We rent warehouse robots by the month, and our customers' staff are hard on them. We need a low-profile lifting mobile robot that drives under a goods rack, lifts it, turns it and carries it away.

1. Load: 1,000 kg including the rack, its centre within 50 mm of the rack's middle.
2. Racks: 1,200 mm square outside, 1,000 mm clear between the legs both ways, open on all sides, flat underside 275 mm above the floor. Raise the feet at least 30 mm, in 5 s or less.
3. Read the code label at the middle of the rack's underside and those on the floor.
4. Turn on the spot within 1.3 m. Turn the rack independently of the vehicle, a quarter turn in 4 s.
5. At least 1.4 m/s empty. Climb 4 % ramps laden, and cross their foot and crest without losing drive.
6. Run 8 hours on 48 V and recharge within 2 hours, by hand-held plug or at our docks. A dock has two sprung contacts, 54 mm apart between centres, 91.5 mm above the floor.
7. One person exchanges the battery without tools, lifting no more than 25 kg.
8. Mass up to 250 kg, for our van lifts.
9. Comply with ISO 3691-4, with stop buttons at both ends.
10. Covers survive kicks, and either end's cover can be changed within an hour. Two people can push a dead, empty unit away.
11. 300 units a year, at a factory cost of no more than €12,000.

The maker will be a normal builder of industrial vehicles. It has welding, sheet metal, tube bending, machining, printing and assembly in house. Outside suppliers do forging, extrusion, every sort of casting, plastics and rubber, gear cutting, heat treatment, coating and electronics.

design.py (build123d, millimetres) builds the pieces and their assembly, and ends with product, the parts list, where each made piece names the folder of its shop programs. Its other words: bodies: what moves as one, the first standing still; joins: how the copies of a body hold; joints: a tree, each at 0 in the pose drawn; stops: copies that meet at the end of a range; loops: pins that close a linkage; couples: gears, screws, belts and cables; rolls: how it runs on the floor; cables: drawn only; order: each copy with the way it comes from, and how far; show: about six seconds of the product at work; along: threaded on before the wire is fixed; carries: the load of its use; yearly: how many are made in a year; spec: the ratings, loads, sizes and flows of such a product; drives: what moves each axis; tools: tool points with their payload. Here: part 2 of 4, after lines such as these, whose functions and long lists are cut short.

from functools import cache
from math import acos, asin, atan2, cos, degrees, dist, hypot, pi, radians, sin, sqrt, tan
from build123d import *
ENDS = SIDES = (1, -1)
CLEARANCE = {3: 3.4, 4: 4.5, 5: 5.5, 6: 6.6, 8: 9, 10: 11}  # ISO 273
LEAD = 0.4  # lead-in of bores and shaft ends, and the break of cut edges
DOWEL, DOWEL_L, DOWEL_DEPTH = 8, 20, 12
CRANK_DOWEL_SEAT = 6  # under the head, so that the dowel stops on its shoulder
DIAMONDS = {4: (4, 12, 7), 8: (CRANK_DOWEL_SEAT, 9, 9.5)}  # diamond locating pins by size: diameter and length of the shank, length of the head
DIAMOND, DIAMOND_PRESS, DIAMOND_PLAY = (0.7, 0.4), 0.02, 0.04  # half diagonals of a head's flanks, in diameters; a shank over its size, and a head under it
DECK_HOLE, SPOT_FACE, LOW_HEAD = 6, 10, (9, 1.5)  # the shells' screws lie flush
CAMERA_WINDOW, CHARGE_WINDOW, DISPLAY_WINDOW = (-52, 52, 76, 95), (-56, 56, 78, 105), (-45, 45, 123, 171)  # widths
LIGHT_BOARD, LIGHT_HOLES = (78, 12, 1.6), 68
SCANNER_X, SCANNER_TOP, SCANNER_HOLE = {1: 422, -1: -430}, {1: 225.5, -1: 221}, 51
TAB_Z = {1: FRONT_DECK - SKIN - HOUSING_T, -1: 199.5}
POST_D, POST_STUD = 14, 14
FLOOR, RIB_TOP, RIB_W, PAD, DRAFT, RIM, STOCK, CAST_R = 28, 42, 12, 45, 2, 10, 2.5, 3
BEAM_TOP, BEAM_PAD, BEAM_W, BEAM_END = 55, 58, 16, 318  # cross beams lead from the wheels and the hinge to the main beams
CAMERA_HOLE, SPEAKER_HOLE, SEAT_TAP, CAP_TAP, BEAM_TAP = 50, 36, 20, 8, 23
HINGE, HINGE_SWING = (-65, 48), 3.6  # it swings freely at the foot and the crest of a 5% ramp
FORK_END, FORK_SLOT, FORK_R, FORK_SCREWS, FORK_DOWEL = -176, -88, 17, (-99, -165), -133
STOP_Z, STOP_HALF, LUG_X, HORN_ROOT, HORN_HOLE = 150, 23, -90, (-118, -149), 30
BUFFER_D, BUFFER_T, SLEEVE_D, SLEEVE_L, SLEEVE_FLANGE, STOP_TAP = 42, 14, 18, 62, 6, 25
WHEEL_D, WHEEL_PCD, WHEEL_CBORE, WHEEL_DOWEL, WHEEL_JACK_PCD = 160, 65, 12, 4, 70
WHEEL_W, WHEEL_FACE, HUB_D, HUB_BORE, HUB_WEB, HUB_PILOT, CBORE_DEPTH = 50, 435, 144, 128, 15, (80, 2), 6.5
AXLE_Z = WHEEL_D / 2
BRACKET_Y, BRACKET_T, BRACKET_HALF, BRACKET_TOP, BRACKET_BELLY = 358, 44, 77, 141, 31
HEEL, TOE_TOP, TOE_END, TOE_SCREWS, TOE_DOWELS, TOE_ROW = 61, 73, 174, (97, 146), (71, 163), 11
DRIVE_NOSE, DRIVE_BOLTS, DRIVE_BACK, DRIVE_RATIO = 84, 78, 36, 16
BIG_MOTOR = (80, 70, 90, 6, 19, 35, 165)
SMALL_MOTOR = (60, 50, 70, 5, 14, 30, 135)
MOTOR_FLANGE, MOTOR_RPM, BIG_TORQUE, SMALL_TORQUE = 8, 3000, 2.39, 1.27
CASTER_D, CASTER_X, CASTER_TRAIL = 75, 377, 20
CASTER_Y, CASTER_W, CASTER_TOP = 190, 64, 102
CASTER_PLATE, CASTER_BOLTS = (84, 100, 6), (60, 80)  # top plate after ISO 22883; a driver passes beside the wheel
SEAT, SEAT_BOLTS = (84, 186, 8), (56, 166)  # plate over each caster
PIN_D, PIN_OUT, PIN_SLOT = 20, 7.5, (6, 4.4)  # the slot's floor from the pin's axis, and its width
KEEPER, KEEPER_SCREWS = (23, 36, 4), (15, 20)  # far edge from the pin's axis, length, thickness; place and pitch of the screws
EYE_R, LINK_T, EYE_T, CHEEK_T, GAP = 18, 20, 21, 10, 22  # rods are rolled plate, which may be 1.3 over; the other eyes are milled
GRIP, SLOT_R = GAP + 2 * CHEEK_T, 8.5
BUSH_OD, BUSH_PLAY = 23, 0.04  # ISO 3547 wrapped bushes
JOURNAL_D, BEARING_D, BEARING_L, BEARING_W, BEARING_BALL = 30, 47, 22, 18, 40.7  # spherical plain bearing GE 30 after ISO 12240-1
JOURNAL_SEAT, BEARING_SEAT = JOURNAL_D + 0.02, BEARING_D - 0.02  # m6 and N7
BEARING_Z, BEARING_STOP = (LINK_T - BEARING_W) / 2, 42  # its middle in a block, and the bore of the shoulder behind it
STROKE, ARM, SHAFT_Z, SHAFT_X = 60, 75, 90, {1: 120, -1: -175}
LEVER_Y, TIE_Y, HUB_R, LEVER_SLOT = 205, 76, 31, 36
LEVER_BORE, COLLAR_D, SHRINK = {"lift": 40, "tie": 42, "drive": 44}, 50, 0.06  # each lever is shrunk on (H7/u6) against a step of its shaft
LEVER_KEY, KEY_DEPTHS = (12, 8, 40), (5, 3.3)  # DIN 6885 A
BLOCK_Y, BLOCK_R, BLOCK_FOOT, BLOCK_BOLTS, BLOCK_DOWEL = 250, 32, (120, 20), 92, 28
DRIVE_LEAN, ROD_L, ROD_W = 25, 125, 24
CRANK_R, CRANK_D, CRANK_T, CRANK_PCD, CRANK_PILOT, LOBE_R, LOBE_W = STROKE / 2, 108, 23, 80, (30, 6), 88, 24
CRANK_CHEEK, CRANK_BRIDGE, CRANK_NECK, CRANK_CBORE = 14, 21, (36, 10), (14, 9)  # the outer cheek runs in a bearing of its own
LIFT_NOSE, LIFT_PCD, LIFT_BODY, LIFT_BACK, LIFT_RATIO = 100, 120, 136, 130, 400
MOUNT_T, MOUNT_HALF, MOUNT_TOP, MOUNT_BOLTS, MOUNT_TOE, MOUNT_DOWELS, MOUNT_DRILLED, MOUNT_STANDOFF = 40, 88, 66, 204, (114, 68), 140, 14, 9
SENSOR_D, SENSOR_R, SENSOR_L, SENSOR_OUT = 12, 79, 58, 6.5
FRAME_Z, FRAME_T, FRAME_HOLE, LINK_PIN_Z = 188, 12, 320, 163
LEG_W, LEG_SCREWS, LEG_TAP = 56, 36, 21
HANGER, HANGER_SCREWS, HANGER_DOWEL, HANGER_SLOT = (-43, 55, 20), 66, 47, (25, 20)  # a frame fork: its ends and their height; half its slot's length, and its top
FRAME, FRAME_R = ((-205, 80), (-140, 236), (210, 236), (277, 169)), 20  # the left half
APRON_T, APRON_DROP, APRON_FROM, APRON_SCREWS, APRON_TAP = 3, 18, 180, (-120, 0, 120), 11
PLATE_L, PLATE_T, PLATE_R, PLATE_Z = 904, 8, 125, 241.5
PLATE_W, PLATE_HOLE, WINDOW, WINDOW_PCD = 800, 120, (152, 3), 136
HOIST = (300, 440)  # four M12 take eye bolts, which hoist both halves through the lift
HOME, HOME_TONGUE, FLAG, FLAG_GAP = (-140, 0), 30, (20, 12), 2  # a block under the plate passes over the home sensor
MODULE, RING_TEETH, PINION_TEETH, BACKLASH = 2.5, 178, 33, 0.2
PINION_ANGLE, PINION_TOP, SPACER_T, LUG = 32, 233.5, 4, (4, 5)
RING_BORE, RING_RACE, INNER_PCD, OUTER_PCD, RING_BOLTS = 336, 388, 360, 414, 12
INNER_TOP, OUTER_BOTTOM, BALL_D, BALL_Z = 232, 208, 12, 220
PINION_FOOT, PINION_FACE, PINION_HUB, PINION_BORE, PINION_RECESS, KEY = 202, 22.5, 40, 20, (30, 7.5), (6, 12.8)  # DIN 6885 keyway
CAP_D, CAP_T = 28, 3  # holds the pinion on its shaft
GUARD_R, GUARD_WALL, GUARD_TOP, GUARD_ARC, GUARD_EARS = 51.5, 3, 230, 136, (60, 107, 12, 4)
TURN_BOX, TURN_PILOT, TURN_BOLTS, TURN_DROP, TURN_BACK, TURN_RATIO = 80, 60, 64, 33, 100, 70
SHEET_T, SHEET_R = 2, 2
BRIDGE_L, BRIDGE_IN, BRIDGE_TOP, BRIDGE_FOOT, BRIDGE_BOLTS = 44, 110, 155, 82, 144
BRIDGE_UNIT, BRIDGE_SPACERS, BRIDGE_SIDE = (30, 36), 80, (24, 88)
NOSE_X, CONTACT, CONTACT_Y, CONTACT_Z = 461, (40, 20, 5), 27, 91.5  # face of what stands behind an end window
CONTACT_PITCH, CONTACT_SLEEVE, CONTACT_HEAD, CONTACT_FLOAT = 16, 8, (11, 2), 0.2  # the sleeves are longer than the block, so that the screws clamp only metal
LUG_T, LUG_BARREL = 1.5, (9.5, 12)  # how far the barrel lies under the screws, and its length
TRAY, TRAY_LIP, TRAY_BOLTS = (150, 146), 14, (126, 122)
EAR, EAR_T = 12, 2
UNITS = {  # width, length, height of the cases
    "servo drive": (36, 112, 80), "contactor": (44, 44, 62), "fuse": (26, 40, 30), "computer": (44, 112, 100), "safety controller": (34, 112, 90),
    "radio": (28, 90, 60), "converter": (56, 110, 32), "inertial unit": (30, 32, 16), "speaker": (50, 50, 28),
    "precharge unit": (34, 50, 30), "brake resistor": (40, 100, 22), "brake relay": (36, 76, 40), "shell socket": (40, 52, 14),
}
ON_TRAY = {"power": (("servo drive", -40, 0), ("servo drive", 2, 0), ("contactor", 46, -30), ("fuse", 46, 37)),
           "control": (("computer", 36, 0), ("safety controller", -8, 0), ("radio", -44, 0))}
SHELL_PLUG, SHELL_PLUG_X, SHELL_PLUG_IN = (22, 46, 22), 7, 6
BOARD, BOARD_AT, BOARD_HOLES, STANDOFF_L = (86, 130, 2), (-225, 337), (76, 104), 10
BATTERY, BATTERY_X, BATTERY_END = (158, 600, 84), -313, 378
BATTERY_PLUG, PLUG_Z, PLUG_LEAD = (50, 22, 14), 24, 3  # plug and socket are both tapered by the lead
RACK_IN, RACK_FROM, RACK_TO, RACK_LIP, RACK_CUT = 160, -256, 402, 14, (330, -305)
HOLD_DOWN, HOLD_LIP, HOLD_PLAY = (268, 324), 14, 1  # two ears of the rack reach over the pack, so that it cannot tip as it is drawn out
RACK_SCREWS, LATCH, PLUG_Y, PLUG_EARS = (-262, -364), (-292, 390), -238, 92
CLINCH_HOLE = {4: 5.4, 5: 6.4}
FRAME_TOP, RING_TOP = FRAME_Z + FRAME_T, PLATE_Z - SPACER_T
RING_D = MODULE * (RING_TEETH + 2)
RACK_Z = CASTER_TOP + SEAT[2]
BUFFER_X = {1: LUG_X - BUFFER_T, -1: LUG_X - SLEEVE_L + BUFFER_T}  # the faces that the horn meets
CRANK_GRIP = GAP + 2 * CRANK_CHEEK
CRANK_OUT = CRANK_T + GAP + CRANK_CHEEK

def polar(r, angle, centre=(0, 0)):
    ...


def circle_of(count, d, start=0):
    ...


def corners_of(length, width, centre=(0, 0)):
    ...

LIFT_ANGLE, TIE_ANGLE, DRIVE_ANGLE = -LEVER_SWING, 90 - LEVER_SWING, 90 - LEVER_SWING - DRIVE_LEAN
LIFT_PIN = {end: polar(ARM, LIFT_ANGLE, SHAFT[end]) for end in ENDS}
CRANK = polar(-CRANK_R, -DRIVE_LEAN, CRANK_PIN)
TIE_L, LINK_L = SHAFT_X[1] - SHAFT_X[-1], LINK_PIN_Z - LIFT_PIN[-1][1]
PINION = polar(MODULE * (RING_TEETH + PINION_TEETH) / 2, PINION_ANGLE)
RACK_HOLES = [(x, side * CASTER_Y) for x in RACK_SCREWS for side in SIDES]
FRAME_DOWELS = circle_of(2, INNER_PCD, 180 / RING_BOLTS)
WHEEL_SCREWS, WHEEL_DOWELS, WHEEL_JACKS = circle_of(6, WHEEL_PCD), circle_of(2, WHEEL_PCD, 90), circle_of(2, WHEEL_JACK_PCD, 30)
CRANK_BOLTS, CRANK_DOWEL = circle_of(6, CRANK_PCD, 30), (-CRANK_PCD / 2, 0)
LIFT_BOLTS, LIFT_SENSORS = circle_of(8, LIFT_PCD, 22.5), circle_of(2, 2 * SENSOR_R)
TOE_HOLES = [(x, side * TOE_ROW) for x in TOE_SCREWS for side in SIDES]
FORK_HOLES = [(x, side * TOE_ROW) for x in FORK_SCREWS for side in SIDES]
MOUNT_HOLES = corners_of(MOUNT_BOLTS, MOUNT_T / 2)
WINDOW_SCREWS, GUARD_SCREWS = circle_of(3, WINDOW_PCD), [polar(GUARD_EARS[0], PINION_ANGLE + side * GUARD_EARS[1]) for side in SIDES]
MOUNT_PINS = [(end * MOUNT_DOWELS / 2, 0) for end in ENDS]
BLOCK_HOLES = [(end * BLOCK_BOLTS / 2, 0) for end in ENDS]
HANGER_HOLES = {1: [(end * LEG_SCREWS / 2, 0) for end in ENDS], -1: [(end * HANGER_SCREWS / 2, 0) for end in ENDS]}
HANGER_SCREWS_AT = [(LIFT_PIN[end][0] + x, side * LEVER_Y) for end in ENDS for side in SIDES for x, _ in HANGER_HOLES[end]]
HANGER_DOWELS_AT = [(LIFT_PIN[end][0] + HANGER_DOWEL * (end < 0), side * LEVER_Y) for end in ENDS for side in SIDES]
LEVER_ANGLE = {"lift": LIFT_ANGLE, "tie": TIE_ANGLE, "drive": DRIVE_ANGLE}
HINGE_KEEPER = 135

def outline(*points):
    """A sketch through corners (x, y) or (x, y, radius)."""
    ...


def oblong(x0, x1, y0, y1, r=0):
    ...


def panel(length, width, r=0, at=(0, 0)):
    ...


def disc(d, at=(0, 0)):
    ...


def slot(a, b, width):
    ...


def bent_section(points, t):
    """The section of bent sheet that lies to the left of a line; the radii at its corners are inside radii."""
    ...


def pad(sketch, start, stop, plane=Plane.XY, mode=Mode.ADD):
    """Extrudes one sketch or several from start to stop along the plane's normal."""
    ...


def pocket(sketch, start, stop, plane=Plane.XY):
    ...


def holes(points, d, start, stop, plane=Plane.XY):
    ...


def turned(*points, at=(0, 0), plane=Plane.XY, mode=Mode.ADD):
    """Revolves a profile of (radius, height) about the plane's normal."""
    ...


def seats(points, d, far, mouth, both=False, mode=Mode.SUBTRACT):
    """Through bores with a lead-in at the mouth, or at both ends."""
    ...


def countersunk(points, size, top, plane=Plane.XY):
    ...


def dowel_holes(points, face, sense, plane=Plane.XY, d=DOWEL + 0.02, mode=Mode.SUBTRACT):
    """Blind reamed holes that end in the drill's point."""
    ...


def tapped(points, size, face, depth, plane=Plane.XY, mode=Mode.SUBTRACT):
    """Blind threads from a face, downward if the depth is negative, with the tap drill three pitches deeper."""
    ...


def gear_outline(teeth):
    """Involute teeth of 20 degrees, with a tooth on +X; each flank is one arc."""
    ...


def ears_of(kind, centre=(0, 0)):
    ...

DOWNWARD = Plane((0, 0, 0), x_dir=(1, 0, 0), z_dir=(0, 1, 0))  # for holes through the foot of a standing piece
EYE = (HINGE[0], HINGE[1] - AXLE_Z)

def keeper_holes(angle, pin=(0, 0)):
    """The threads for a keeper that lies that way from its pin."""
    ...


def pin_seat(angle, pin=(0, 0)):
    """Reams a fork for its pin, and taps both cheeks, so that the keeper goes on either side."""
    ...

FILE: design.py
def bracket_outline():
    """About the wheel's axis; the tail is the eye of the chassis hinge, and the lug over it carries the hinge's buffers."""
    top, belly, toe, seat, stop = (z - AXLE_Z for z in (BRACKET_TOP, BRACKET_BELLY, TOE_TOP, PAD, STOP_Z))
    half, tail = BRACKET_HALF, HINGE[0] - EYE_R
    return outline((tail, belly, EYE_R - 1), (HEEL - 17, belly, 4), (HEEL - 5, seat, 9), (TOE_END, seat), (TOE_END, toe), (half, toe, 9),
                   (half, top - 27, 6), (half - 27, top, 6), (LUG_X + 60, top, 9), (LUG_X + 28, stop + STOP_HALF, 6), (LUG_X, stop + STOP_HALF), (LUG_X, stop - STOP_HALF),
                   (-half, stop - STOP_HALF - 9, 9), (-half, EYE[1] + EYE_R, 9), (tail, EYE[1] + EYE_R - 10, 6))


def bracket_relief():
    """The room for the cheeks of the hinge fork."""
    return oblong(-110, EYE[0] + FORK_R + 1.5, -70, TOE_TOP - AXLE_Z + 7, 12)


def toe_slot():
    """The far dowel only aims the bracket, so its hole is a slot."""
    return slot((TOE_DOWELS[1] - 1, 0), (TOE_DOWELS[1] + 1, 0), DOWEL + 0.02)


def make_drive_bracket():
    half, seat = BRACKET_T / 2, PAD - AXLE_Z
    with BuildPart() as part:
        pad(bracket_outline(), -half, half)
        for k in SIDES:
            pocket(bracket_relief(), k * EYE_T / 2, k * half)
        seats([(0, 0)], DRIVE_NOSE, -half, half, both=True)
        seats([EYE], BUSH_OD, -EYE_T / 2, EYE_T / 2, both=True)
        holes(corners_of(DRIVE_BOLTS, DRIVE_BOLTS), CLEARANCE[8], -half, half)
        holes(TOE_HOLES, CLEARANCE[10], seat, TOE_TOP - AXLE_Z, DOWNWARD)
        dowel_holes([(TOE_DOWELS[0], 0)], seat, 1, DOWNWARD)
        pocket(toe_slot(), seat, seat + DOWEL_DEPTH, DOWNWARD)
        tapped([(STOP_Z - AXLE_Z, 0)], 10, LUG_X, STOP_TAP, Plane.YZ)
    return part.part


def horn_faces(z):
    """The horn's front and rear face at a height. Each leans by the hinge's swing, so that it lands flat on its buffer."""
    swing = radians(HINGE_SWING)
    return [HINGE[0] + (BUFFER_X[end] - HINGE[0] - end * (z - HINGE[1]) * sin(swing)) / cos(swing) for end in ENDS]


HORN, HORN_TIP = horn_faces(STOP_Z - STOP_HALF), horn_faces(STOP_Z + STOP_HALF)


def fork_outline():
    """About the hinge's axis."""
    x, z = HINGE
    horn = ((HORN_ROOT[0], TOE_TOP, 9), (HORN[0], STOP_Z - STOP_HALF, 9), (HORN_TIP[0], STOP_Z + STOP_HALF, 0),
            (HORN_TIP[1], STOP_Z + STOP_HALF, 0), (HORN[1], STOP_Z - STOP_HALF, 9), (HORN_ROOT[1], TOE_TOP, 9), (FORK_END, TOE_TOP, 0), (FORK_END, PAD, 0))
    return outline((FORK_R, -FORK_R, FORK_R), (FORK_R, TOE_TOP - z, FORK_R + 5), *((u - x, v - z, r) for u, v, r in horn), (-FORK_R - 1.5, PAD - z, 9), (-FORK_R + 7, -FORK_R, 10))


def make_hinge_fork():
    x, z = HINGE
    with BuildPart() as part:
        pad(fork_outline(), -GRIP / 2, GRIP / 2)
        pocket(oblong(FORK_SLOT - x, 40, -GAP / 2, GAP / 2, 6.5), -FORK_R, TOE_TOP - z, DOWNWARD)
        pin_seat(HINGE_KEEPER)
        holes([(u - x, v) for u, v in FORK_HOLES], CLEARANCE[10], PAD - z, TOE_TOP - z, DOWNWARD)
        dowel_holes([(FORK_DOWEL - x, 0)], PAD - z, 1, DOWNWARD)
        holes([(STOP_Z - z, 0)], HORN_HOLE, HORN[1] - x, HORN[0] - x, Plane.YZ)
    return part.part


def make_stop_sleeve():
    """It passes through the horn; its flange backs the rear buffer."""
    r, flange, top = SLEEVE_D / 2, BUFFER_D / 2, SLEEVE_L + SLEEVE_FLANGE
    with BuildPart() as part:
        turned((0, 0), (r - LEAD, 0), (r, LEAD), (r, SLEEVE_L, 0.4), (flange, SLEEVE_L), (flange, top), (0, top))
        holes([(0, 0)], CLEARANCE[10], 0, top)
    return part.part


def make_wheel_hub():
    """The outer face is z = 0; a recess centres it on the gearbox's flange, and a diamond dowel, pressed into either reamed hole, clocks it. Its rim is knurled for the tyre."""
    rim, inside, pilot = HUB_D / 2, HUB_BORE / 2, HUB_PILOT[0] / 2
    with BuildPart() as part:
        turned((0, 0), (rim, 0), (rim, -WHEEL_W), (inside + 1, -WHEEL_W), (inside, 1 - WHEEL_W), (inside, -HUB_WEB, 1), (pilot + LEAD, -HUB_WEB),
               (pilot, LEAD - HUB_WEB), (pilot, HUB_PILOT[1] - HUB_WEB), (0, HUB_PILOT[1] - HUB_WEB))
        holes(WHEEL_SCREWS, CLEARANCE[6], -HUB_WEB, 0)
        seats(WHEEL_SCREWS, WHEEL_CBORE, -CBORE_DEPTH, 0)
        seats(WHEEL_DOWELS, WHEEL_DOWEL, -HUB_WEB, 0)
        seats(WHEEL_JACKS, 5, -HUB_WEB, 0)
    return part.part


def make_tyre():
    crown, shoulder = WHEEL_D / 2, WHEEL_D / 2 - WHEEL_W / 2 * tan(radians(0.6))
    with BuildPart() as part:
        turned((HUB_D / 2, 0), (shoulder, 0, 2), (crown, -WHEEL_W / 2), (shoulder, -WHEEL_W, 2), (HUB_D / 2, -WHEEL_W))
    return part.part


SEAT_THREADS = {5: (CASTER_X + RACK_SCREWS[1], 0), 4: (CASTER_X + BATTERY_X - PLUG_EARS / 2, CASTER_Y + PLUG_Y)}  # for the battery's rack and socket


def make_caster_seat():
    with BuildPart() as part:
        pad(panel(*SEAT[:2], 6), 0, SEAT[2])
        countersunk(corners_of(*SEAT_BOLTS), 8, SEAT[2])
        holes(corners_of(*CASTER_BOLTS), 6, 0, SEAT[2])
        pocket([disc(size, point) for size, point in SEAT_THREADS.items()], 0, SEAT[2])
    return part.part


# ---------------------------------------------------------------- lift

def make_pin(grip):
    """The fork's face is z = 0; the keeper in the slot holds the pin in and keeps it from turning."""
    r, (floor, width) = (PIN_D - 0.02) / 2, PIN_SLOT
    with BuildPart() as part:
        turned((0, PIN_OUT), (r - LEAD, PIN_OUT), (r, PIN_OUT - LEAD), (r, 1 - grip), (r - 1, -grip), (0, -grip))
        pocket(oblong(floor, PIN_D, -PIN_D, PIN_D), (KEEPER[2] - width) / 2, (KEEPER[2] + width) / 2)
    return part.part


def make_pivot_pin():
    return make_pin(GRIP)


def make_crank_pin():
    return make_pin(CRANK_GRIP)


def make_pin_keeper():
    with BuildPart() as part:
        pad(oblong(PIN_SLOT[0] + 0.2, KEEPER[0], -KEEPER[1] / 2, KEEPER[1] / 2, 3), 0, KEEPER[2])
        holes(keeper_holes(0), CLEARANCE[6], 0, KEEPER[2])
    return part.part


def shaft_profile(side, stock=0.0):
    """Diameters and places along a lever shaft, from one end to its collar. Before each seat the shaft is relieved and ramps up, so that a lever slides to it."""
    lift, tie, drive = (LEVER_BORE[kind] for kind in ("lift", "tie", "drive"))
    half, journal, shoulder = GRIP / 2, JOURNAL_SEAT + stock, SHAFT_END - BEARING_L
    seat = lambda bore, y, before: [(bore - 0.3, before), (bore - 0.3, y + half + 2), (bore + SHRINK + stock, y + half), (bore + SHRINK + stock, y - half)]
    points = [(JOURNAL_D - 2, SHAFT_END), (journal, SHAFT_END - 1), (journal, shoulder), *seat(lift, LEVER_Y, shoulder), *seat(tie, TIE_Y, LEVER_Y - half)]
    return points + (seat(drive, 0, TIE_Y - half) if side > 0 else [(COLLAR_D, TIE_Y - half), (COLLAR_D, half)])


SHAFT_END = BLOCK_Y - BEARING_Z + BEARING_L / 2
KEY_SEATS = [("drive", 0)] + [(kind, side * y) for kind, y in (("tie", TIE_Y), ("lift", LEVER_Y)) for side in SIDES]


def key_outline(y=0):
    """About the shaft's axis, as seen from outside."""
    width, _, length = LEVER_KEY
    return slot((0, y - (length - width) / 2), (0, y + (length - width) / 2), width)


def make_lever_shaft():
    """Z points to the left. All keyseats lie in one line, so that one set-up clocks every lever."""
    left, right = ([(0, side * SHAFT_END)] + [(d / 2, side * y) for d, y in shaft_profile(side)] for side in SIDES)
    with BuildPart() as part:
        turned(*left, *right[::-1])
        for kind, y in KEY_SEATS:
            pocket(key_outline(y), LEVER_BORE[kind] / 2 - KEY_DEPTHS[0], COLLAR_D, Plane.YZ)
    return part.part


def lever_outline():
    with BuildSketch() as sketch:
        Circle(HUB_R)
        SlotCenterPoint((ARM / 2, 0), (ARM, 0), 2 * EYE_R)
        fillet(sketch.vertices().filter_by_position(Axis.X, 1, HUB_R - 1), 15)
    return sketch.face()


def make_lever(kind):
    """A hub and a fork in one piece; the keyway is turned by as much as the arm stands off the tie lever's."""
    half, bore = GRIP / 2, LEVER_BORE[kind]
    with BuildPart() as part:
        pad(lever_outline(), -half, half)
        pocket(oblong(LEVER_SLOT, 2 * ARM, -GAP / 2, GAP / 2, SLOT_R), -HUB_R, HUB_R, DOWNWARD)
        seats([(0, 0)], bore, -half, half, both=True)
        pocket(Rot(0, 0, TIE_ANGLE - LEVER_ANGLE[kind]) * oblong(0, bore / 2 + KEY_DEPTHS[1], -LEVER_KEY[0] / 2, LEVER_KEY[0] / 2), -half, half)
        pin_seat(180, (ARM, 0))
    return part.part


def make_drive_lever():
    return make_lever("drive")


def make_tie_lever():
    return make_lever("tie")


def make_lift_lever():
    return make_lever("lift")


def make_rod(length):
    with BuildPart() as part:
        with BuildSketch(Plane.XY.offset(-LINK_T / 2)) as sketch:
            with Locations((0, 0), (length, 0)):
                Circle(EYE_R)
            Rectangle(length, ROD_W, align=(Align.MIN, Align.CENTER))
            fillet(sketch.vertices().filter_by_position(Axis.X, 1, length - 1).filter_by(lambda v: abs(v.Y) > 1), 20)
        extrude(amount=LINK_T)
        seats([(0, 0), (length, 0)], BUSH_OD, -LINK_T / 2, LINK_T / 2)
    return part.part


def make_tie_rod():
    return make_rod(TIE_L)


def make_connecting_rod():
    return make_rod(ROD_L)


def make_lift_link():
    return make_rod(LINK_L)


def block_outline(axis_z):
    """About the bearing's axis."""
    seat, half = BEAM_PAD - axis_z, BLOCK_FOOT[0] / 2
    right = [(half, seat), (half, seat + BLOCK_FOOT[1], 3), (BLOCK_R, seat + BLOCK_FOOT[1], 5), (BLOCK_R, BLOCK_R, BLOCK_R)]
    return outline(*right, *((-p[0], *p[1:]) for p in right[::-1]))


def make_block(axis_z, dowelled):
    """The bearing is pressed in against a shoulder, which takes the shaft's end thrust."""
    seat, half = BEAM_PAD - axis_z, LINK_T / 2
    with BuildPart() as part:
        pad(block_outline(axis_z), -half, half)
        holes([(0, 0)], BEARING_STOP, -half, half)
        seats([(0, 0)], BEARING_SEAT, half - BEARING_W, half)
        holes(BLOCK_HOLES, CLEARANCE[10], seat, seat + BLOCK_FOOT[1], DOWNWARD)
        dowel_holes([(BLOCK_DOWEL, 0)] * dowelled, seat, 1, DOWNWARD)
    return part.part


def make_bearing_block():
    return make_block(SHAFT_Z, True)


def make_crank_block():
    return make_block(CRANK[1], False)


def mount_outline():
    """About the crank's axis."""
    seat, toe, top = PAD - CRANK[1], MOUNT_TOE[1] - CRANK[1], MOUNT_TOP
    right = [(32, -LIFT_BODY / 2, 6), (46, seat, 9), (MOUNT_TOE[0], seat), (MOUNT_TOE[0], toe), (MOUNT_HALF - 6, toe, 9), (MOUNT_HALF, -10, 10), (MOUNT_HALF, 16, 10), (MOUNT_HALF + 16 - top, top, 10)]
    return outline(*right, *((-p[0], *p[1:]) for p in right[::-1]))


def make_lift_mount():
    half, seat, toe = MOUNT_T / 2, PAD - CRANK[1], MOUNT_TOE[1] - CRANK[1]
    with BuildPart() as part:
        pad(mount_outline(), -half, half)
        seats([(0, 0)], LIFT_NOSE, -half, half)
        holes(LIFT_BOLTS, CLEARANCE[8], -half, half)
        holes(LIFT_SENSORS, SENSOR_D + 0.5, -half, half)
        holes(MOUNT_HOLES, CLEARANCE[10], seat, toe, DOWNWARD)
        for point in MOUNT_PINS:
            turned((0, seat), (DOWEL / 2 + 0.01, seat), (DOWEL / 2 + 0.01, seat + 11.6), (0, seat + MOUNT_DRILLED), at=point, plane=DOWNWARD, mode=Mode.SUBTRACT)
    return part.part


def crank_outline():
    """A disc with a lobe that the two end sensors see."""
    with BuildSketch() as sketch:
        Circle(CRANK_D / 2)
        SlotCenterPoint(polar(LOBE_R / 2, -DRIVE_LEAN), polar(LOBE_R - LOBE_W / 2, -DRIVE_LEAN), LOBE_W)
        fillet(sketch.vertices().filter_by(lambda v: abs(hypot(v.X, v.Y) - CRANK_D / 2) < 0.01 and v.X < CRANK_D / 2 - 0.01), 10)
    return sketch.face()


def make_crank():
    """Its back, on the gearbox's flange, is z = 0. Two cheeks carry the pin; the bridge between them lies where the rod never sweeps."""
    neck, r = CRANK_OUT + CRANK_NECK[1], JOURNAL_SEAT / 2
    with BuildPart() as part:
        pad(crank_outline(), 0, CRANK_T)
        pad(disc(CRANK_D), CRANK_T, CRANK_OUT)
        pad(disc(CRANK_NECK[0]), CRANK_OUT, neck)
        turned((0, neck), (r, neck), (r, neck + BEARING_L - LEAD), (r - LEAD, neck + BEARING_L), (0, neck + BEARING_L))
        pocket(oblong(-CRANK_D, CRANK_D, -CRANK_D, CRANK_BRIDGE), CRANK_T, CRANK_T + GAP)
        holes(CRANK_BOLTS, CLEARANCE[8], 0, CRANK_T)
        holes(CRANK_BOLTS, CRANK_CBORE[0], CRANK_T - CRANK_CBORE[1], CRANK_OUT)
        seats([(0, 0)], CRANK_PILOT[0], CRANK_PILOT[1], 0)
        seats([(CRANK_R, 0)], PIN_D, 0, CRANK_OUT)
        holes(keeper_holes(0, (CRANK_R, 0)), 6, CRANK_T + GAP, CRANK_OUT)
        dowel_holes([CRANK_DOWEL], 0, 1, d=CRANK_DOWEL_SEAT)
    return part.part


def frame_outline():
    """A tongue in the opening carries the home sensor."""
    with BuildSketch() as sketch:
        add(outline(*((x, -y, FRAME_R) for x, y in FRAME), *((x, y, FRAME_R) for x, y in FRAME[::-1])))
        Circle(FRAME_HOLE / 2, mode=Mode.SUBTRACT)
        add(slot((-FRAME_HOLE / 2 - 5, 0), HOME, HOME_TONGUE))
    return sketch.face()


def ring_slot():
    """The dowel beside the pinion places the slewing ring; the far one only aims it, so its hole is a slot."""
    return slot(*(polar(INNER_PCD / 2 + k, 180 + 180 / RING_BOLTS) for k in ENDS), DOWEL + 0.02)


def make_lift_frame():
    """Faced on both sides and never welded, so that the slewing ring lies flat."""
    with BuildPart() as part:
        pad(frame_outline(), 0, FRAME_T)
        holes(circle_of(RING_BOLTS, INNER_PCD), 8, 0, FRAME_T)
        pocket(ring_slot(), 0, FRAME_T)
        holes(HANGER_SCREWS_AT, CLEARANCE[10], 0, FRAME_T)
        holes(HANGER_DOWELS_AT + FRAME_DOWELS[:1], DOWEL + 0.02, 0, FRAME_T)
        seats([PINION], TURN_PILOT, FRAME_T, 0)
        holes(corners_of(TURN_BOLTS, TURN_BOLTS, PINION), CLEARANCE[6], 0, FRAME_T)
        holes([HOME], SENSOR_D + 0.5, 0, FRAME_T)
        holes([(PINION[0] + x, PINION[1] + y) for x, y in GUARD_SCREWS], 4, 0, FRAME_T)
        tapped(APRON_HOLES, 4, 0, -APRON_TAP, FRAME_NOSE)
    return part.part


FRAME_NOSE = Plane.YZ.offset(FRAME[-1][0])
APRON_HOLES = [(y, FRAME_T / 2) for y in APRON_SCREWS]


def apron_line():
    """The apron's inside in plan, from its left end round the frame's nose."""
    left = [(APRON_FROM, FRAME[-2][1], 0), *((x, y, APRON_T) for x, y in FRAME[-2:])]
    return left + [(x, -y, r) for x, y, r in left[::-1]]


def make_frame_apron():
    """It hangs from the frame wherever that passes within 25 of the housing, so that no slot opens for a finger as the lift rises."""
    with BuildPart() as part:
        pad(bent_section(apron_line(), APRON_T), -APRON_DROP, FRAME_T)
        countersunk(APRON_HOLES, 4, APRON_T, FRAME_NOSE)
    return part.part


LEG_H, HANGER_H = FRAME_Z - LIFT_PIN[1][1], FRAME_Z - LINK_PIN_Z


def leg_outline():
    """An eye at the origin, widening up to the lift frame; beside the screws its flanks are parallel."""
    half, waist = LEG_W / 2, LEG_H - LEG_TAP - 6
    flank = atan2(waist, half) - acos(EYE_R / hypot(half, waist))
    foot = half - (waist + EYE_R) * tan(-flank)
    return outline((-foot, -EYE_R, EYE_R), (foot, -EYE_R, EYE_R), (half, waist), (half, LEG_H), (-half, LEG_H), (-half, waist))


def make_frame_leg():
    with BuildPart() as part:
        pad(leg_outline(), -EYE_T / 2, EYE_T / 2)
        seats([(0, 0)], BUSH_OD, -EYE_T / 2, EYE_T / 2)
        tapped(HANGER_HOLES[1], 10, LEG_H, -LEG_TAP, DOWNWARD)
        dowel_holes([(0, 0)], LEG_H, -1, DOWNWARD, DOWEL)
    return part.part


def hanger_outline():
    """About the pin's axis."""
    (rear, front), under = HANGER[:2], HANGER_H - HANGER[2]
    return outline((-EYE_R, -EYE_R, EYE_R - 4), (EYE_R, -EYE_R, EYE_R - 4), (EYE_R, under, 8.5), (front, under), (front, HANGER_H), (rear, HANGER_H), (rear, under), (-EYE_R, under, 8.5))


def hanger_slot():
    return panel(2 * HANGER_SLOT[0], GAP, SLOT_R)


def make_frame_fork():
    with BuildPart() as part:
        pad(hanger_outline(), -GRIP / 2, GRIP / 2)
        pocket(hanger_slot(), -EYE_R, HANGER_SLOT[1], DOWNWARD)
        pin_seat(90)
        holes(HANGER_HOLES[-1], 10, 0, HANGER_H, DOWNWARD)
        holes([(HANGER_DOWEL, 0)], DOWEL, 0, HANGER_H, DOWNWARD)
    return part.part


# ---------------------------------------------------------------- turntable

PINION_H = PINION_TOP - PINION_FOOT


def make_pinion():
    with BuildPart() as part:
        pad(gear_outline(PINION_TEETH), PINION_H - PINION_FACE, PINION_H)
        pad(disc(PINION_HUB), 0, PINION_H)
        holes([(0, 0)], PINION_RECESS[0], PINION_H - PINION_RECESS[1], PINION_H)
        seats([(0, 0)], PINION_BORE, PINION_H - PINION_RECESS[1], 0)
        pocket(oblong(0, KEY[1], -KEY[0] / 2, KEY[0] / 2), 0, PINION_H)
    return part.part


def make_pin_cap():
    with BuildPart() as part:
        pad(disc(CAP_D), 0, CAP_T)
        holes([(0, 0)], CLEARANCE[8], 0, CAP_T)
    return part.part


def make_pinion_guard():
    """A wall round the pinion that ends close to the ring's teeth and keeps fingers from the mesh."""
    height, (_, _, ear, ear_t) = GUARD_TOP - FRAME_TOP, GUARD_EARS
    with BuildPart() as part:
        with BuildSketch(Plane(Rot(0, 0, PINION_ANGLE - GUARD_ARC) * Plane.XZ.location)):
            add(oblong(GUARD_R, GUARD_R + GUARD_WALL, 0, height))
        revolve(axis=Axis.Z, revolution_arc=2 * GUARD_ARC)
        pad([slot((0.9 * x, 0.9 * y), (x, y), ear) for x, y in GUARD_SCREWS], 0, ear_t)
        holes([(0, 0)], 2 * GUARD_R, 0, height)
        holes(GUARD_SCREWS, CLEARANCE[4], 0, ear_t)
    return part.part


def make_spacer_ring():
    """Eight bevelled lugs stand out from the ring, under the top plate."""
    r, (out, width) = RING_D / 2, LUG
    with BuildPart() as part:
        with BuildSketch():
            Circle(r)
            Circle(RING_RACE / 2 + 1, mode=Mode.SUBTRACT)
            with PolarLocations(OUTER_PCD / 2, RING_BOLTS):
                Circle(CLEARANCE[8] / 2, mode=Mode.SUBTRACT)
        extrude(amount=SPACER_T)
        for k in range(8):
            pad(outline((r - 2, 0), (r + 0.5, 0), (r + out, out - 0.5), (r + out, SPACER_T), (r - 2, SPACER_T)), -width / 2, width / 2, Plane(Rot(0, 0, 45 * k) * Plane.XZ.location))
    return part.part


def plate_outline():
    with BuildSketch() as sketch:
        RectangleRounded(PLATE_L, PLATE_W, PLATE_R)
        Circle(PLATE_HOLE / 2, mode=Mode.SUBTRACT)  # for the upward camera
    return sketch.face()


def make_top_plate():
    with BuildPart() as part:
        pad(plate_outline(), 0, PLATE_T)
        chamfer(part.faces().filter_by(Plane.XY).edges(), LEAD)
        countersunk(circle_of(RING_BOLTS, OUTER_PCD), 8, PLATE_T)
        countersunk([HOME], 6, PLATE_T)
        seats(circle_of(RING_BOLTS, OUTER_PCD), CLEARANCE[8], PLATE_T, 0)
        seats([HOME], CLEARANCE[6], PLATE_T, 0)
        seats(WINDOW_SCREWS, 4, 0, PLATE_T, both=True)
        seats(corners_of(*HOIST), 12, 0, PLATE_T, both=True)
    return part.part


def make_home_flag():
    with BuildPart() as part:
        pad(panel(FLAG[0], FLAG[0], 3), 0, FLAG[1])
        holes([(0, 0)], 6, 0, FLAG[1])
    return part.part


def make_camera_window():
    """Under the plate's hole, it keeps dirt and fingers out of the lift"""
    with BuildPart() as part:
        pad(disc(WINDOW[0]), 0, WINDOW[1])
        holes(WINDOW_SCREWS, CLEARANCE[4], 0, WINDOW[1])
    return part.part


# ---------------------------------------------------------------- posts, bridges and trays

POST_L = {"front": TAB_Z[1] - BEAM_PAD, "rear": TAB_Z[-1] - BEAM_PAD, "rack": RACK_Z - PAD}


def make_post(length):
    with BuildPart() as part:
        with BuildSketch():
            RegularPolygon(POST_D / 2, 6, major_radius=False)
        extrude(amount=length)
        turned((0, 0), (3, 0), (3, -2.5), (4, -2.5), (4, 1 - POST_STUD), (3, -POST_STUD), (0, -POST_STUD))
        tapped([(0, 0)], 5, length, -13)
    return part.part


def make_front_post():
    return make_post(POST_L["front"])


def make_rear_post():
    return make_post(POST_L["rear"])


def make_rack_post():
    return make_post(POST_L["rack"])


def bridge_line():
    """The bridge's inside and the undersides of its feet, as (y, z)."""
    leg, top = BRIDGE_IN / 2, BRIDGE_TOP - SHEET_T
    return [(-BRIDGE_FOOT, PAD), (-leg, PAD, SHEET_R), (-leg, top, SHEET_R), (leg, top, SHEET_R), (leg, PAD, SHEET_R), (BRIDGE_FOOT, PAD)]


BRIDGE_NUTS = [(0, side * BRIDGE_SPACERS / 2) for side in SIDES]
BRIDGE_SIDE_HOLES = [(k * BRIDGE_SIDE[0] / 2, BRIDGE_SIDE[1]) for k in ENDS]


def make_sensor_bridge():
    with BuildPart() as part:
        pad(bent_section(bridge_line(), SHEET_T), -BRIDGE_L / 2, BRIDGE_L / 2, Plane.YZ)
        holes([(0, side * BRIDGE_BOLTS / 2) for side in SIDES], CLEARANCE[5], PAD, PAD + SHEET_T)
        holes(corners_of(*BRIDGE_UNIT), CLEARANCE[3], BRIDGE_TOP - SHEET_T, BRIDGE_TOP)
        holes(BRIDGE_NUTS, CLINCH_HOLE[5], BRIDGE_TOP - SHEET_T, BRIDGE_TOP)
        holes(BRIDGE_SIDE_HOLES, CLEARANCE[4], -BRIDGE_FOOT, BRIDGE_FOOT, Plane.XZ)
    return part.part

CHARGE_BLOCK = (-18, NOSE_X + SCANNER_X[-1] - CONTACT[2], CHARGE_WINDOW[2], CHARGE_WINDOW[3] - 1)  # x0, x1, z0, z1 in its bridge
CONTACT_HOLES = [(k * CONTACT_PITCH / 2, 0) for k in SIDES]
CONTACT_SCREWS = [(side * CONTACT_Y + y, CONTACT_Z) for side in SIDES for y, _ in CONTACT_HOLES]
CONTACT_SHANK = CHARGE_BLOCK[1] - CHARGE_BLOCK[0] + CONTACT_FLOAT


def make_charge_block():
    with BuildPart() as part:
        pad(oblong(*CHARGE_BLOCK), -BRIDGE_IN / 2, BRIDGE_IN / 2, Plane.XZ)
        holes(CONTACT_SCREWS, CONTACT_SLEEVE, *CHARGE_BLOCK[:2], Plane.YZ)
        for side in SIDES:
            tapped(BRIDGE_SIDE_HOLES, 4, side * BRIDGE_IN / 2, -side * 10, Plane.XZ)
    return part.part


def make_charge_contact():
    with BuildPart() as part:
        pad(panel(*CONTACT[:2], 3), 0, CONTACT[2])
        countersunk(CONTACT_HOLES, 4, CONTACT[2])
    return part.part


def make_contact_sleeve():
    """It carries the current from the contact, at z = 0, to the lug on its head."""
    r, head, back = (CONTACT_SLEEVE - 0.1) / 2, CONTACT_HEAD[0] / 2, -CONTACT_SHANK - CONTACT_HEAD[1]
    with BuildPart() as part:
        turned((0, 0), (r - 0.3, 0), (r, -0.3), (r, -CONTACT_SHANK), (head, -CONTACT_SHANK), (head, back), (0, back))
        holes([(0, 0)], CLEARANCE[4], back, 0)
    return part.part


def channel_line(width, lip):
    """The outside of a channel as (x, z)."""
    return [(-width / 2, lip), (-width / 2, 0, SHEET_R), (width / 2, 0, SHEET_R), (width / 2, lip)]


def tray_nuts(name):
    return [point for kind, *at in ON_TRAY[name] for point in ears_of(kind, at)]


def make_tray(name):
    with BuildPart() as part:
        pad(bent_section(channel_line(TRAY[0], TRAY_LIP), SHEET_T), -TRAY[1] / 2, TRAY[1] / 2, Plane.XZ)
        holes(corners_of(*TRAY_BOLTS), CLEARANCE[5], 0, SHEET_T)
        holes(tray_nuts(name), CLINCH_HOLE[4], 0, SHEET_T)
    return part.part


def make_power_tray():
    return make_tray("power")


def make_control_tray():
    return make_tray("control")


RACK_W = RACK_IN + 2 * SHEET_T
PLUG_HOLES = [(k * PLUG_EARS / 2, PLUG_Y) for k in ENDS]


def rack_corner():
    """What is cut off the rack to let the left rear light pass."""
    floor = -RACK_W / 2 + SHEET_T + SHEET_R
    return outline((-RACK_W, RACK_CUT[0]), (floor, RACK_CUT[0]), (RACK_CUT[1] - BATTERY_X, RACK_TO), (-RACK_W, RACK_TO))


def rack_line():
    """The outside of the rack where it reaches over the pack, as (x, z)."""
    half, top = RACK_W / 2, BATTERY[2] + HOLD_PLAY + 2 * SHEET_T
    return [(HOLD_LIP - half, top), (-half, top, SHEET_R), *channel_line(RACK_W, top)[1:3], (half, top, SHEET_R), (half - HOLD_LIP, top)]


def rack_openings():
    return {CLEARANCE[5]: [(x - BATTERY_X, y) for x, y in RACK_HOLES + [LATCH]], CLEARANCE[4]: PLUG_HOLES[1:]}


def make_battery_rack():
    with BuildPart() as part:
        pad(bent_section(channel_line(RACK_W, RACK_LIP), SHEET_T), -RACK_TO, -RACK_FROM, Plane.XZ)
        pad(bent_section(rack_line(), SHEET_T), -HOLD_DOWN[1], -HOLD_DOWN[0], Plane.XZ)
        pocket(rack_corner(), 0, RACK_LIP)
        for d, points in rack_openings().items():
            holes(points, d, 0, SHEET_T)
        holes(PLUG_HOLES[:1], CLINCH_HOLE[4], 0, SHEET_T)
    return part.part


def make_interface_board():
    with BuildPart() as part:
        pad(panel(*BOARD[:2]), 0, BOARD[2])
        holes(corners_of(*BOARD_HOLES), 3.2, 0, BOARD[2])
    return part.part


def make_light_board():
    with BuildPart() as part:
        pad(panel(*LIGHT_BOARD[:2]), 0, LIGHT_BOARD[2])
        holes([(k * LIGHT_HOLES / 2, 0) for k in ENDS], 3.2, 0, LIGHT_BOARD[2])
    return part.part


# ---------------------------------------------------------------- bought: fasteners and bushes

RUN = 0.05  # gap between the fixed and the moving part of a bought unit


def socket_screw(size, length, *head):
    """The face that bears is z = 0, and the shank points down."""
    tip, top = min(0.12 * size, 0.6), head[-1][1]
    with BuildPart() as part:
        turned((0, -length), (size / 2 - tip, -length), (size / 2, tip - length), *head, (0, top))
        with BuildSketch(Plane.XY.offset(top)):
            RegularPolygon(0.33 * size, 6, major_radius=False)
        extrude(amount=-0.35 * size, mode=Mode.SUBTRACT)
    return part.part


@cache
def cap_screw(size, length):
    r = {3: 5.5, 4: 7, 5: 8.5, 6: 10, 8: 13, 10: 16}[size] / 2
    return socket_screw(size, length, (size / 2, 0), (r, 0), (r, 0.9 * size), (0.9 * r, size))


@cache
def button_screw(size, length):
    r, h = {3: 5.7, 4: 7.6, 5: 9.5, 6: 10.5, 8: 14, 10: 17.5}[size] / 2, 0.55 * size
    return socket_screw(size, length, (size / 2, 0), (r, 0), (r, 0.15 * h), (0.8 * r, 0.65 * h), (0.42 * r, h))


@cache
def flat_screw(size, length):
    r = 1.12 * size
    return socket_screw(size, length, (size / 2, size / 2 - r), (r, 0))


def make_low_screw():
    r, height = LOW_HEAD[0] / 2, LOW_HEAD[1]
    return socket_screw(5, 10, (2.5, 0), (r, 0), (r, height - 0.3), (r - 0.3, height))


def make_tapping_screw():
    with BuildPart() as part:
        turned((0, -9.5), (0.3, -9.5), (1.45, -7.2), (1.45, 0), (2.75, 0), (2.75, 1.4), (1.8, 2.4), (0, 2.4))
    return part.part


@cache
def dowel(d, length):
    with BuildPart() as part:
        pad(disc(d), 0, length)
        chamfer(part.edges().filter_by(GeomType.CIRCLE), d / 10)
    return part.part


def diamond_pin(d):
    """A round shank above z = 0, and a diamond head below it, which bears along X only."""
    seat, shank, head_l = DIAMONDS[d]
    r, head_r, wide, narrow = (seat + DIAMOND_PRESS) / 2, (d - DIAMOND_PLAY) / 2, DIAMOND[0] * d, DIAMOND[1] * d
    with BuildPart() as part:
        turned((0, 0), (head_r, 0), (head_r, 2 * LEAD - head_l), (head_r - 2 * LEAD, -head_l), (0, -head_l))
        pad(outline((wide, 0), (0, narrow), (-wide, 0), (0, -narrow)), -head_l, 0, mode=Mode.INTERSECT)
        turned((0, 0), (r, 0), (r, shank - LEAD), (r - LEAD, shank), (0, shank))
    return part.part


@cache
def nut(size, flats, height):
    with BuildPart() as part:
        with BuildSketch():
            RegularPolygon(flats / 2, 6, major_radius=False)
            Circle(size / 2, mode=Mode.SUBTRACT)
        extrude(amount=height)
    return part.part


def clinch_nut(size):
    d = {4: 7.9, 5: 8.7}[size]
    with BuildPart() as part:
        turned((size / 2, -0.9), (CLINCH_HOLE[size] / 2, -0.9), (CLINCH_HOLE[size] / 2, 0), (d / 2, 0), (d / 2, 2), (size / 2, 2))
    return part.part


@cache
def ring(bore, outside, z0, z1):
    with BuildPart() as part:
        pad(disc(outside), z0, z1)
        if bore:
            holes([(0, 0)], bore, z0, z1)
    return part.part


@cache
def spacer(length, size=5):
    """Hexagon spacer, male below and female above."""
    flats, stud, depth = {3: (5.5, 6, 7), 5: (8, 8, 12)}[size]
    with BuildPart() as part:
        with BuildSketch():
            RegularPolygon(flats / 2, 6, major_radius=False)
        extrude(amount=length)
        pad(disc(size), -stud, 0)
        holes([(0, 0)], size, length - depth, length)
    return part.part


def make_bearing_outer():
    with BuildPart() as part:
        Cylinder(BEARING_D / 2, BEARING_W)
        chamfer(part.edges().filter_by(GeomType.CIRCLE), 0.6)
        Sphere(BEARING_BALL / 2 + RUN, mode=Mode.SUBTRACT)
    return part.part


def make_bearing_inner():
    with BuildPart() as part:
        Sphere(BEARING_BALL / 2)
        Cylinder(BEARING_BALL, BEARING_L, mode=Mode.INTERSECT)
        seats([(0, 0)], JOURNAL_D, -BEARING_L / 2, BEARING_L / 2, both=True)
    return part.part


def make_lever_key():
    with BuildPart() as part:
        pad(key_outline(), 0, LEVER_KEY[1], Plane.YZ)
    return part.part


def make_contact_lug():
    """A two-hole lug with its barrel square to the palm."""
    drop, length = LUG_BARREL
    with BuildPart() as part:
        pad(oblong(-14, 14, -drop - 4, 6, 4), -LUG_T, 0)
        pad(disc(6, (0, -drop)), -length, 0)
        holes(CONTACT_HOLES, CLEARANCE[4], -LUG_T, 0)
    return part.part


def make_thumb_screw():
    with BuildPart() as part:
        turned((0, -12), (2.5, -12), (2.5, 0), (5, 0), (5, 6), (10, 6), (10, 10), (0, 10))
    return part.part


# ---------------------------------------------------------------- bought: motors and gearboxes
# Each is its case and its turning parts; windings, brakes, planets and bearings are left out

def motor_bolts(motor):
    return circle_of(4, motor[2], 45)


def motor_plugs(motor):
    """Where the power lead (with the brake's pair) and the encoder lead leave."""
    return [(motor[0] / 2 + 12, 0, -0.62 * motor[6]), (motor[0] / 2 + 12, 0, -0.9 * motor[6])]


def make_motor_case(motor):
    """Flange, stator, brake and encoder; the face is z = 0."""
    square, spigot, _, screw, shaft, _, length = motor
    notch = motor_bolts(motor)[0][0] - screw - 0.5
    with BuildPart() as part:
        pad(panel(square, square, 4), -0.55 * length, 0)
        pocket([panel(square, square, 5, at) for at in corners_of(2 * notch + square, 2 * notch + square)], -length, -MOTOR_FLANGE)
        pad(disc(0.94 * square), -0.82 * length, -0.55 * length)
        pad(disc(0.8 * square), -length, -0.82 * length)
        pad(disc(spigot - 0.03), 0, 3)
        holes(motor_bolts(motor), CLEARANCE[screw], -MOTOR_FLANGE, 0)
        for x, y, z in motor_plugs(motor):
            pad(panel(20, 16, 3, (y, z)), 0.3 * square, x, Plane.YZ)
        holes([(0, 0)], shaft + 2 * RUN, 10 - length, 3)
        holes([(0, 0)], square / 2 + 1, -0.5 * length - RUN, -20 + RUN)
    return part.part


def make_motor_rotor(motor):
    square, _, _, _, shaft, out, length = motor
    with BuildPart() as part:
        pad(disc(shaft), 11 - length, out)
        pad(disc(square / 2), -0.5 * length, -20)
        pad(oblong(0, shaft / 2 + 2, -2.5, 2.5), 8, out - 2)
    return part.part


def make_sun(motor, length):
    """A gearbox's input: a keyed hub and the sun gear; the motor's face is z = 0."""
    shaft, out = motor[4:6]
    with BuildPart() as part:
        pad(disc(shaft + 12), 5, out + 4)
        pad(disc(12), out + 4, length)
        holes([(0, 0)], shaft, 5, out + 0.5)
        pocket(oblong(0, shaft / 2 + 2.2, -2.5, 2.5), 5, out + 0.5)
    return part.part


def motor_seat(motor, depth, plane):
    """Cuts the seat for a motor, and the room for the sun gear, into a gearbox."""
    holes([(0, 0)], motor[1], 0, 3.5, plane)
    holes([(0, 0)], motor[4] + 12 + 2 * RUN, 0, motor[5] + 4 + RUN, plane)
    holes([(0, 0)], 12 + 2 * RUN, 0, depth + 1, plane)
    holes(motor_bolts(motor), motor[3], 0, 14, plane)


DRIVE_FACE = WHEEL_FACE - HUB_WEB + HUB_PILOT[1] - (BRACKET_Y - BRACKET_T / 2)  # from the gearbox's seat to its flange
DRIVE_SUN, LIFT_SUN, TURN_SUN = DRIVE_BACK + 29.5, LIFT_BACK - 0.5, TURN_BACK - 13.5
LIFT_FACE = MOUNT_T + MOUNT_STANDOFF
TURN_MOTOR = Plane((-TURN_BACK, 0, -TURN_DROP), x_dir=(0, 1, 0), z_dir=(1, 0, 0))
TURN_SHOULDER = PINION_FOOT - FRAME_Z
TURN_END = PINION_TOP - PINION_RECESS[1] - 0.5 - FRAME_Z


def make_wheel_gearbox():
    with BuildPart() as part:
        pad(panel(DRIVE_BOLTS + 18, DRIVE_BOLTS + 18, 8), -14, 0)
        pad(panel(BIG_MOTOR[0], BIG_MOTOR[0], 4), -DRIVE_BACK, -14)
        pad(disc(DRIVE_NOSE - 0.03), 0, DRIVE_FACE - 16)
        holes(corners_of(DRIVE_BOLTS, DRIVE_BOLTS), 8, -14, 0)
        holes([(0, 0)], 60 + 2 * RUN, 30 - RUN, DRIVE_FACE)
        motor_seat(BIG_MOTOR, DRIVE_SUN, Plane.XY.offset(-DRIVE_BACK))
    return part.part


def make_wheel_flange():
    with BuildPart() as part:
        pad(disc(60), 30, DRIVE_FACE)
        pad(disc(HUB_PILOT[0] - 0.03), DRIVE_FACE - 16 + RUN, DRIVE_FACE)
        chamfer(part.edges().filter_by(GeomType.CIRCLE).sort_by(Axis.Z)[-1], LEAD)
        holes(WHEEL_SCREWS, 6, DRIVE_FACE - 13, DRIVE_FACE)
        holes(WHEEL_DOWELS, WHEEL_DOWEL + 0.02, DRIVE_FACE - 8, DRIVE_FACE)
    return part.part


def make_lift_gearbox():
    with BuildPart() as part:
        turned((0, 30), (LIFT_NOSE / 2 - 0.02, 30), (LIFT_NOSE / 2 - 0.02, 0), (LIFT_BODY / 2, 0), (LIFT_BODY / 2, -58), (55, -60), (55, -90), (0, -90))
        pad(panel(BIG_MOTOR[0], BIG_MOTOR[0], 4), -LIFT_BACK, -90)
        holes(LIFT_BOLTS, 8, -18, 0)
        holes([(0, 0)], 76 + 2 * RUN, -RUN, 30)
        motor_seat(BIG_MOTOR, LIFT_SUN, Plane.XY.offset(-LIFT_BACK))
    return part.part


def make_lift_flange():
    with BuildPart() as part:
        pad(disc(76), 0, LIFT_FACE)
        pad(disc(LIFT_NOSE - 4), 30 + RUN, LIFT_FACE)
        pad(disc(CRANK_PILOT[0] - 0.03), LIFT_FACE, LIFT_FACE + CRANK_PILOT[1] - 1)
        holes(CRANK_BOLTS, 8, LIFT_FACE - 14, LIFT_FACE)
        holes([CRANK_DOWEL], DOWEL + 0.02, LIFT_FACE - DOWEL_L / 2, LIFT_FACE)
    return part.part


def make_turn_gearbox():
    with BuildPart() as part:
        pad(panel(TURN_BOX, TURN_BOX, 5), -TURN_BOX + 10, 0)
        pad(disc(TURN_PILOT - 0.03), 0, 8)
        pad(disc(SMALL_MOTOR[0] - 2), 16, TURN_BACK - TURN_BOX / 2, TURN_MOTOR)
        pad(panel(SMALL_MOTOR[0], SMALL_MOTOR[0], 4), 0, 16, TURN_MOTOR)
        holes(corners_of(TURN_BOLTS, TURN_BOLTS), 6, -14, 0)
        holes([(0, 0)], 26 + 2 * RUN, -55 - RUN, 8)
        motor_seat(SMALL_MOTOR, TURN_SUN, TURN_MOTOR)
    return part.part


def make_turn_shaft():
    r = PINION_BORE / 2 - 0.01
    with BuildPart() as part:
        turned((0, -55), (13, -55), (13, TURN_SHOULDER), (r, TURN_SHOULDER), (r, TURN_END - LEAD), (r - LEAD, TURN_END), (0, TURN_END))
        pad(oblong(0, KEY[1] - 0.3, -KEY[0] / 2 + 0.01, KEY[0] / 2 - 0.01), TURN_SHOULDER + 1, TURN_END - 1)
        holes([(0, 0)], 8, TURN_END - 17, TURN_END)
    return part.part


def ball_row(d, mode):
    """The slewing ring's balls, drawn as one ring that runs in both races, without cage and seals"""
    revolve(Plane.XZ.location * disc(d, (RING_RACE / 2, BALL_Z - FRAME_TOP)), Axis.Z, mode=mode)


def make_inner_ring():
    height = INNER_TOP - FRAME_TOP
    with BuildPart() as part:
        pad(disc(RING_RACE), 0, height)
        holes([(0, 0)], RING_BORE, 0, height)
        ball_row(BALL_D, Mode.ADD)
        with Locations((0, 0, height)), PolarLocations(INNER_PCD / 2, RING_BOLTS):
            CounterBoreHole(CLEARANCE[8] / 2, 7.5, 9, height)
        holes(FRAME_DOWELS, DOWEL, 0, DOWEL_L / 2)
        pad(disc(8, (0, height / 2)), RING_BORE / 2 - 10, RING_BORE / 2 + 2, Plane(Rot(0, 0, 45) * Plane.YZ.location))  # grease nipple
    return part.part


def make_geared_ring():
    bottom, top = OUTER_BOTTOM - FRAME_TOP, RING_TOP - FRAME_TOP
    with BuildPart() as part:
        pad(gear_outline(RING_TEETH), bottom, top)
        with BuildPart(mode=Mode.SUBTRACT):
            pad(disc(RING_RACE + 2 * RUN), bottom, top)
            ball_row(BALL_D + 2 * RUN, Mode.ADD)
            pad([disc(8, point) for point in circle_of(RING_BOLTS, OUTER_PCD)], top - 18, top)
    return part.part


# ---------------------------------------------------------------- bought: casters

def make_caster_plate():
    low = CASTER_TOP - CASTER_PLATE[2]
    with BuildPart() as part:
        pad(panel(*CASTER_PLATE[:2], 8), low, CASTER_TOP)
        turned((0, low), (36, low), (36, CASTER_TOP - 14), (12, CASTER_TOP - 14), (12, CASTER_TOP - 19), (0, CASTER_TOP - 19))
        holes(corners_of(*CASTER_BOLTS), CLEARANCE[6], low, CASTER_TOP)
    return part.part


def make_caster_fork():
    axle, top = (-CASTER_TRAIL, CASTER_D / 2), CASTER_TOP - 14 - RUN
    with BuildPart() as part:
        pad(disc(76), CASTER_D + 3, top)
        pad(outline((-34, CASTER_D + 3), (-34, axle[1] - 14, 14), (0, axle[1] - 14, 14), (30, CASTER_D + 3)), -5, 5, Plane.XZ)
        holes([(0, 0)], 24 + 2 * RUN, top - 5, top)
        holes([axle], 12 + 2 * RUN, -5, 5, Plane.XZ)
    return part.part


def make_caster_wheel():
    r, half = CASTER_D / 2, CASTER_W / 2
    side = [(0, half - 2), (r - 9, half - 2), (r - 8, half), (r, half, 4), (r, 5 + RUN, 2), (6, 5 + RUN)]
    with BuildPart() as part:
        turned(*side, *((p[0], -p[1], *p[2:]) for p in side[::-1]))
    return part.part


# ---------------------------------------------------------------- bought: electrics and sensors

PLUG_H, SOCKET_H = 8, 42
PLUGS = {
    "servo drive": ("motor 2", "encoder 2", "motor 1", "encoder 1", "bus", "speed", "resistor", "brakes", "minus", "minus on", "plus", "plus on"),
    "contactor": ("coil", "precharge", "out", "in"), "fuse": ("out", "precharge", "in"), "precharge unit": ("coil", "out", "in"),
    "converter": ("computer", "safety", "relay", "board", "in"), "brake relay": ("supply", "button", "drive", "right brake", "left brake"),
    "computer": ("navigation", "depth", "inertial", "rack", "floor", "board", "safety", "radio", "obstacle", "battery", "supply"),
    "safety controller": ("computer", "front shell", "front bumper", "front scanner", "drive 1", "drive 2", "speed", "rear shell", "rear scanner", "rear bumper", "contactor", "precharge", "supply"),
    "shell socket": ("safety", "board", "relay", "enable", "plus", "minus"),
}
SHELL_LEADS = {1: ("right light", "right range", "right lamp", "button 1", "stop", "left range", "left light", "left lamp"),
               -1: ("right light", "stop", "button 4", "button 2", "button 3", "display", "left light", "button 5", "plus", "minus")}
SOCKET_PLUGS = {name: (13 * k - 26, y, SOCKET_H + PLUG_H) for y, row in ((-6.5, ("socket plus", "socket minus", "enable", "data", "plus")), (8.5, ("charge plus", "charge minus", "converter", "minus")))
                for k, name in enumerate(row)}


def in_rows(names, length, xs, z):
    """Points by name, spaced evenly in one row for each x."""
    count = -(-len(names) // len(xs))
    rows = [(x, names[k * count:(k + 1) * count]) for k, x in enumerate(xs)]
    return {name: (x, (k - (len(row) - 1) / 2) * min(18, (length - 4) // len(row)), z) for x, row in rows for k, name in enumerate(row)}


def plugs_of(kind):
    """The tops of a unit's plugs."""
    (_, length, height), names = UNITS[kind], PLUGS.get(kind, ("lead",))
    return in_rows(names, length, (-13,) if kind == "shell socket" else (0,) if len(names) < 10 else (10, -10), height + PLUG_H)


def shell_plug_outline(play=0.0):
    """One corner is cut off, so that it goes in one way only."""
    x, y = SHELL_PLUG[0] / 2 + play, SHELL_PLUG[1] / 2 + play
    return Pos(SHELL_PLUG_X, 0) * outline((x, y, 2), (-x, y, 2), (-x, -y, 2), (x - 4, -y), (x, 4 - y))


def make_shell_plug():
    """All of a shell's leads end in it."""
    with BuildPart() as part:
        pad(shell_plug_outline(), 0, SHELL_PLUG[2])
        chamfer(part.edges().group_by(Axis.Z)[0], 1)
        pad(panel(4, 12, at=(SHELL_PLUG_X + SHELL_PLUG[0] / 2, 0)), SHELL_PLUG_IN, SHELL_PLUG[2] - 4)  # latch
    return part.part


@cache
def make_unit(kind):
    width, length, height = UNITS[kind]
    with BuildPart() as part:
        pad(panel(width, length, 2), 0, height)
        pad(panel(min(width, 24), length + 2 * EAR, 3), 0, EAR_T)
        holes(ears_of(kind), CLEARANCE[4], 0, EAR_T)
        pad([panel(*((12, 7) if kind == "shell socket" else (14, 9)), 1, plug[:2]) for plug in plugs_of(kind).values()], height, height + PLUG_H)
        if kind == "shell socket":
            pocket(shell_plug_outline(0.1), height - SHELL_PLUG_IN, height)
        if kind in ("servo drive", "computer", "converter", "brake resistor"):  # cooling fins
            pocket([panel(8, 4, at=(width / 2, y)) for y in range(8 - length // 2, length // 2 - 4, 8)], 8, height)
        if kind == "radio":  # antennas
            pad([disc(9, (0, side * (length / 2 - 8))) for side in SIDES], height, height + 70)
        if kind == "speaker":
            turned((0, 0), (SPEAKER_HOLE / 2, 0), (5, 8), (0, 8), mode=Mode.SUBTRACT)
    return part.part


def make_battery():
    width, length, height = BATTERY
    latch, (plug_w, plug_h, plug_l) = (LATCH[0] - BATTERY_X, LATCH[1] - BATTERY_END), BATTERY_PLUG
    with BuildPart() as part:
        pad(oblong(-width / 2, width / 2, 0, height, 3), 0, length, Plane.XZ)
        chamfer(part.edges().group_by(Axis.Y)[0], 2.5)
        pad(panel(plug_w, plug_h, 4, (0, PLUG_Z)), length, length + plug_l, Plane.XZ)  # blind-mating plug
        chamfer(part.edges().group_by(Axis.Y)[0], PLUG_LEAD)
        pad(oblong(latch[0] - 10, latch[0] + 10, -4, 22, 2), 0, 2)
        pocket([panel(13, 8, at=(x - BATTERY_X, 0)) for x in RACK_SCREWS], 0, length, Plane.XZ)  # ways for the rack's screws
        holes([latch], CLEARANCE[5], 0, 2)
        pad(oblong(-30, 60, -8, 26, 6), 34, 44)  # handle
        pocket(oblong(-22, 52, 0, 19, 2), 34, 44)
        pad(oblong(0, 36, -4, 6), 52, 78)  # main breaker, with a hasp for a padlock
        pad(oblong(4, 32, 0, 16, 2), 66, 72)
    return part.part
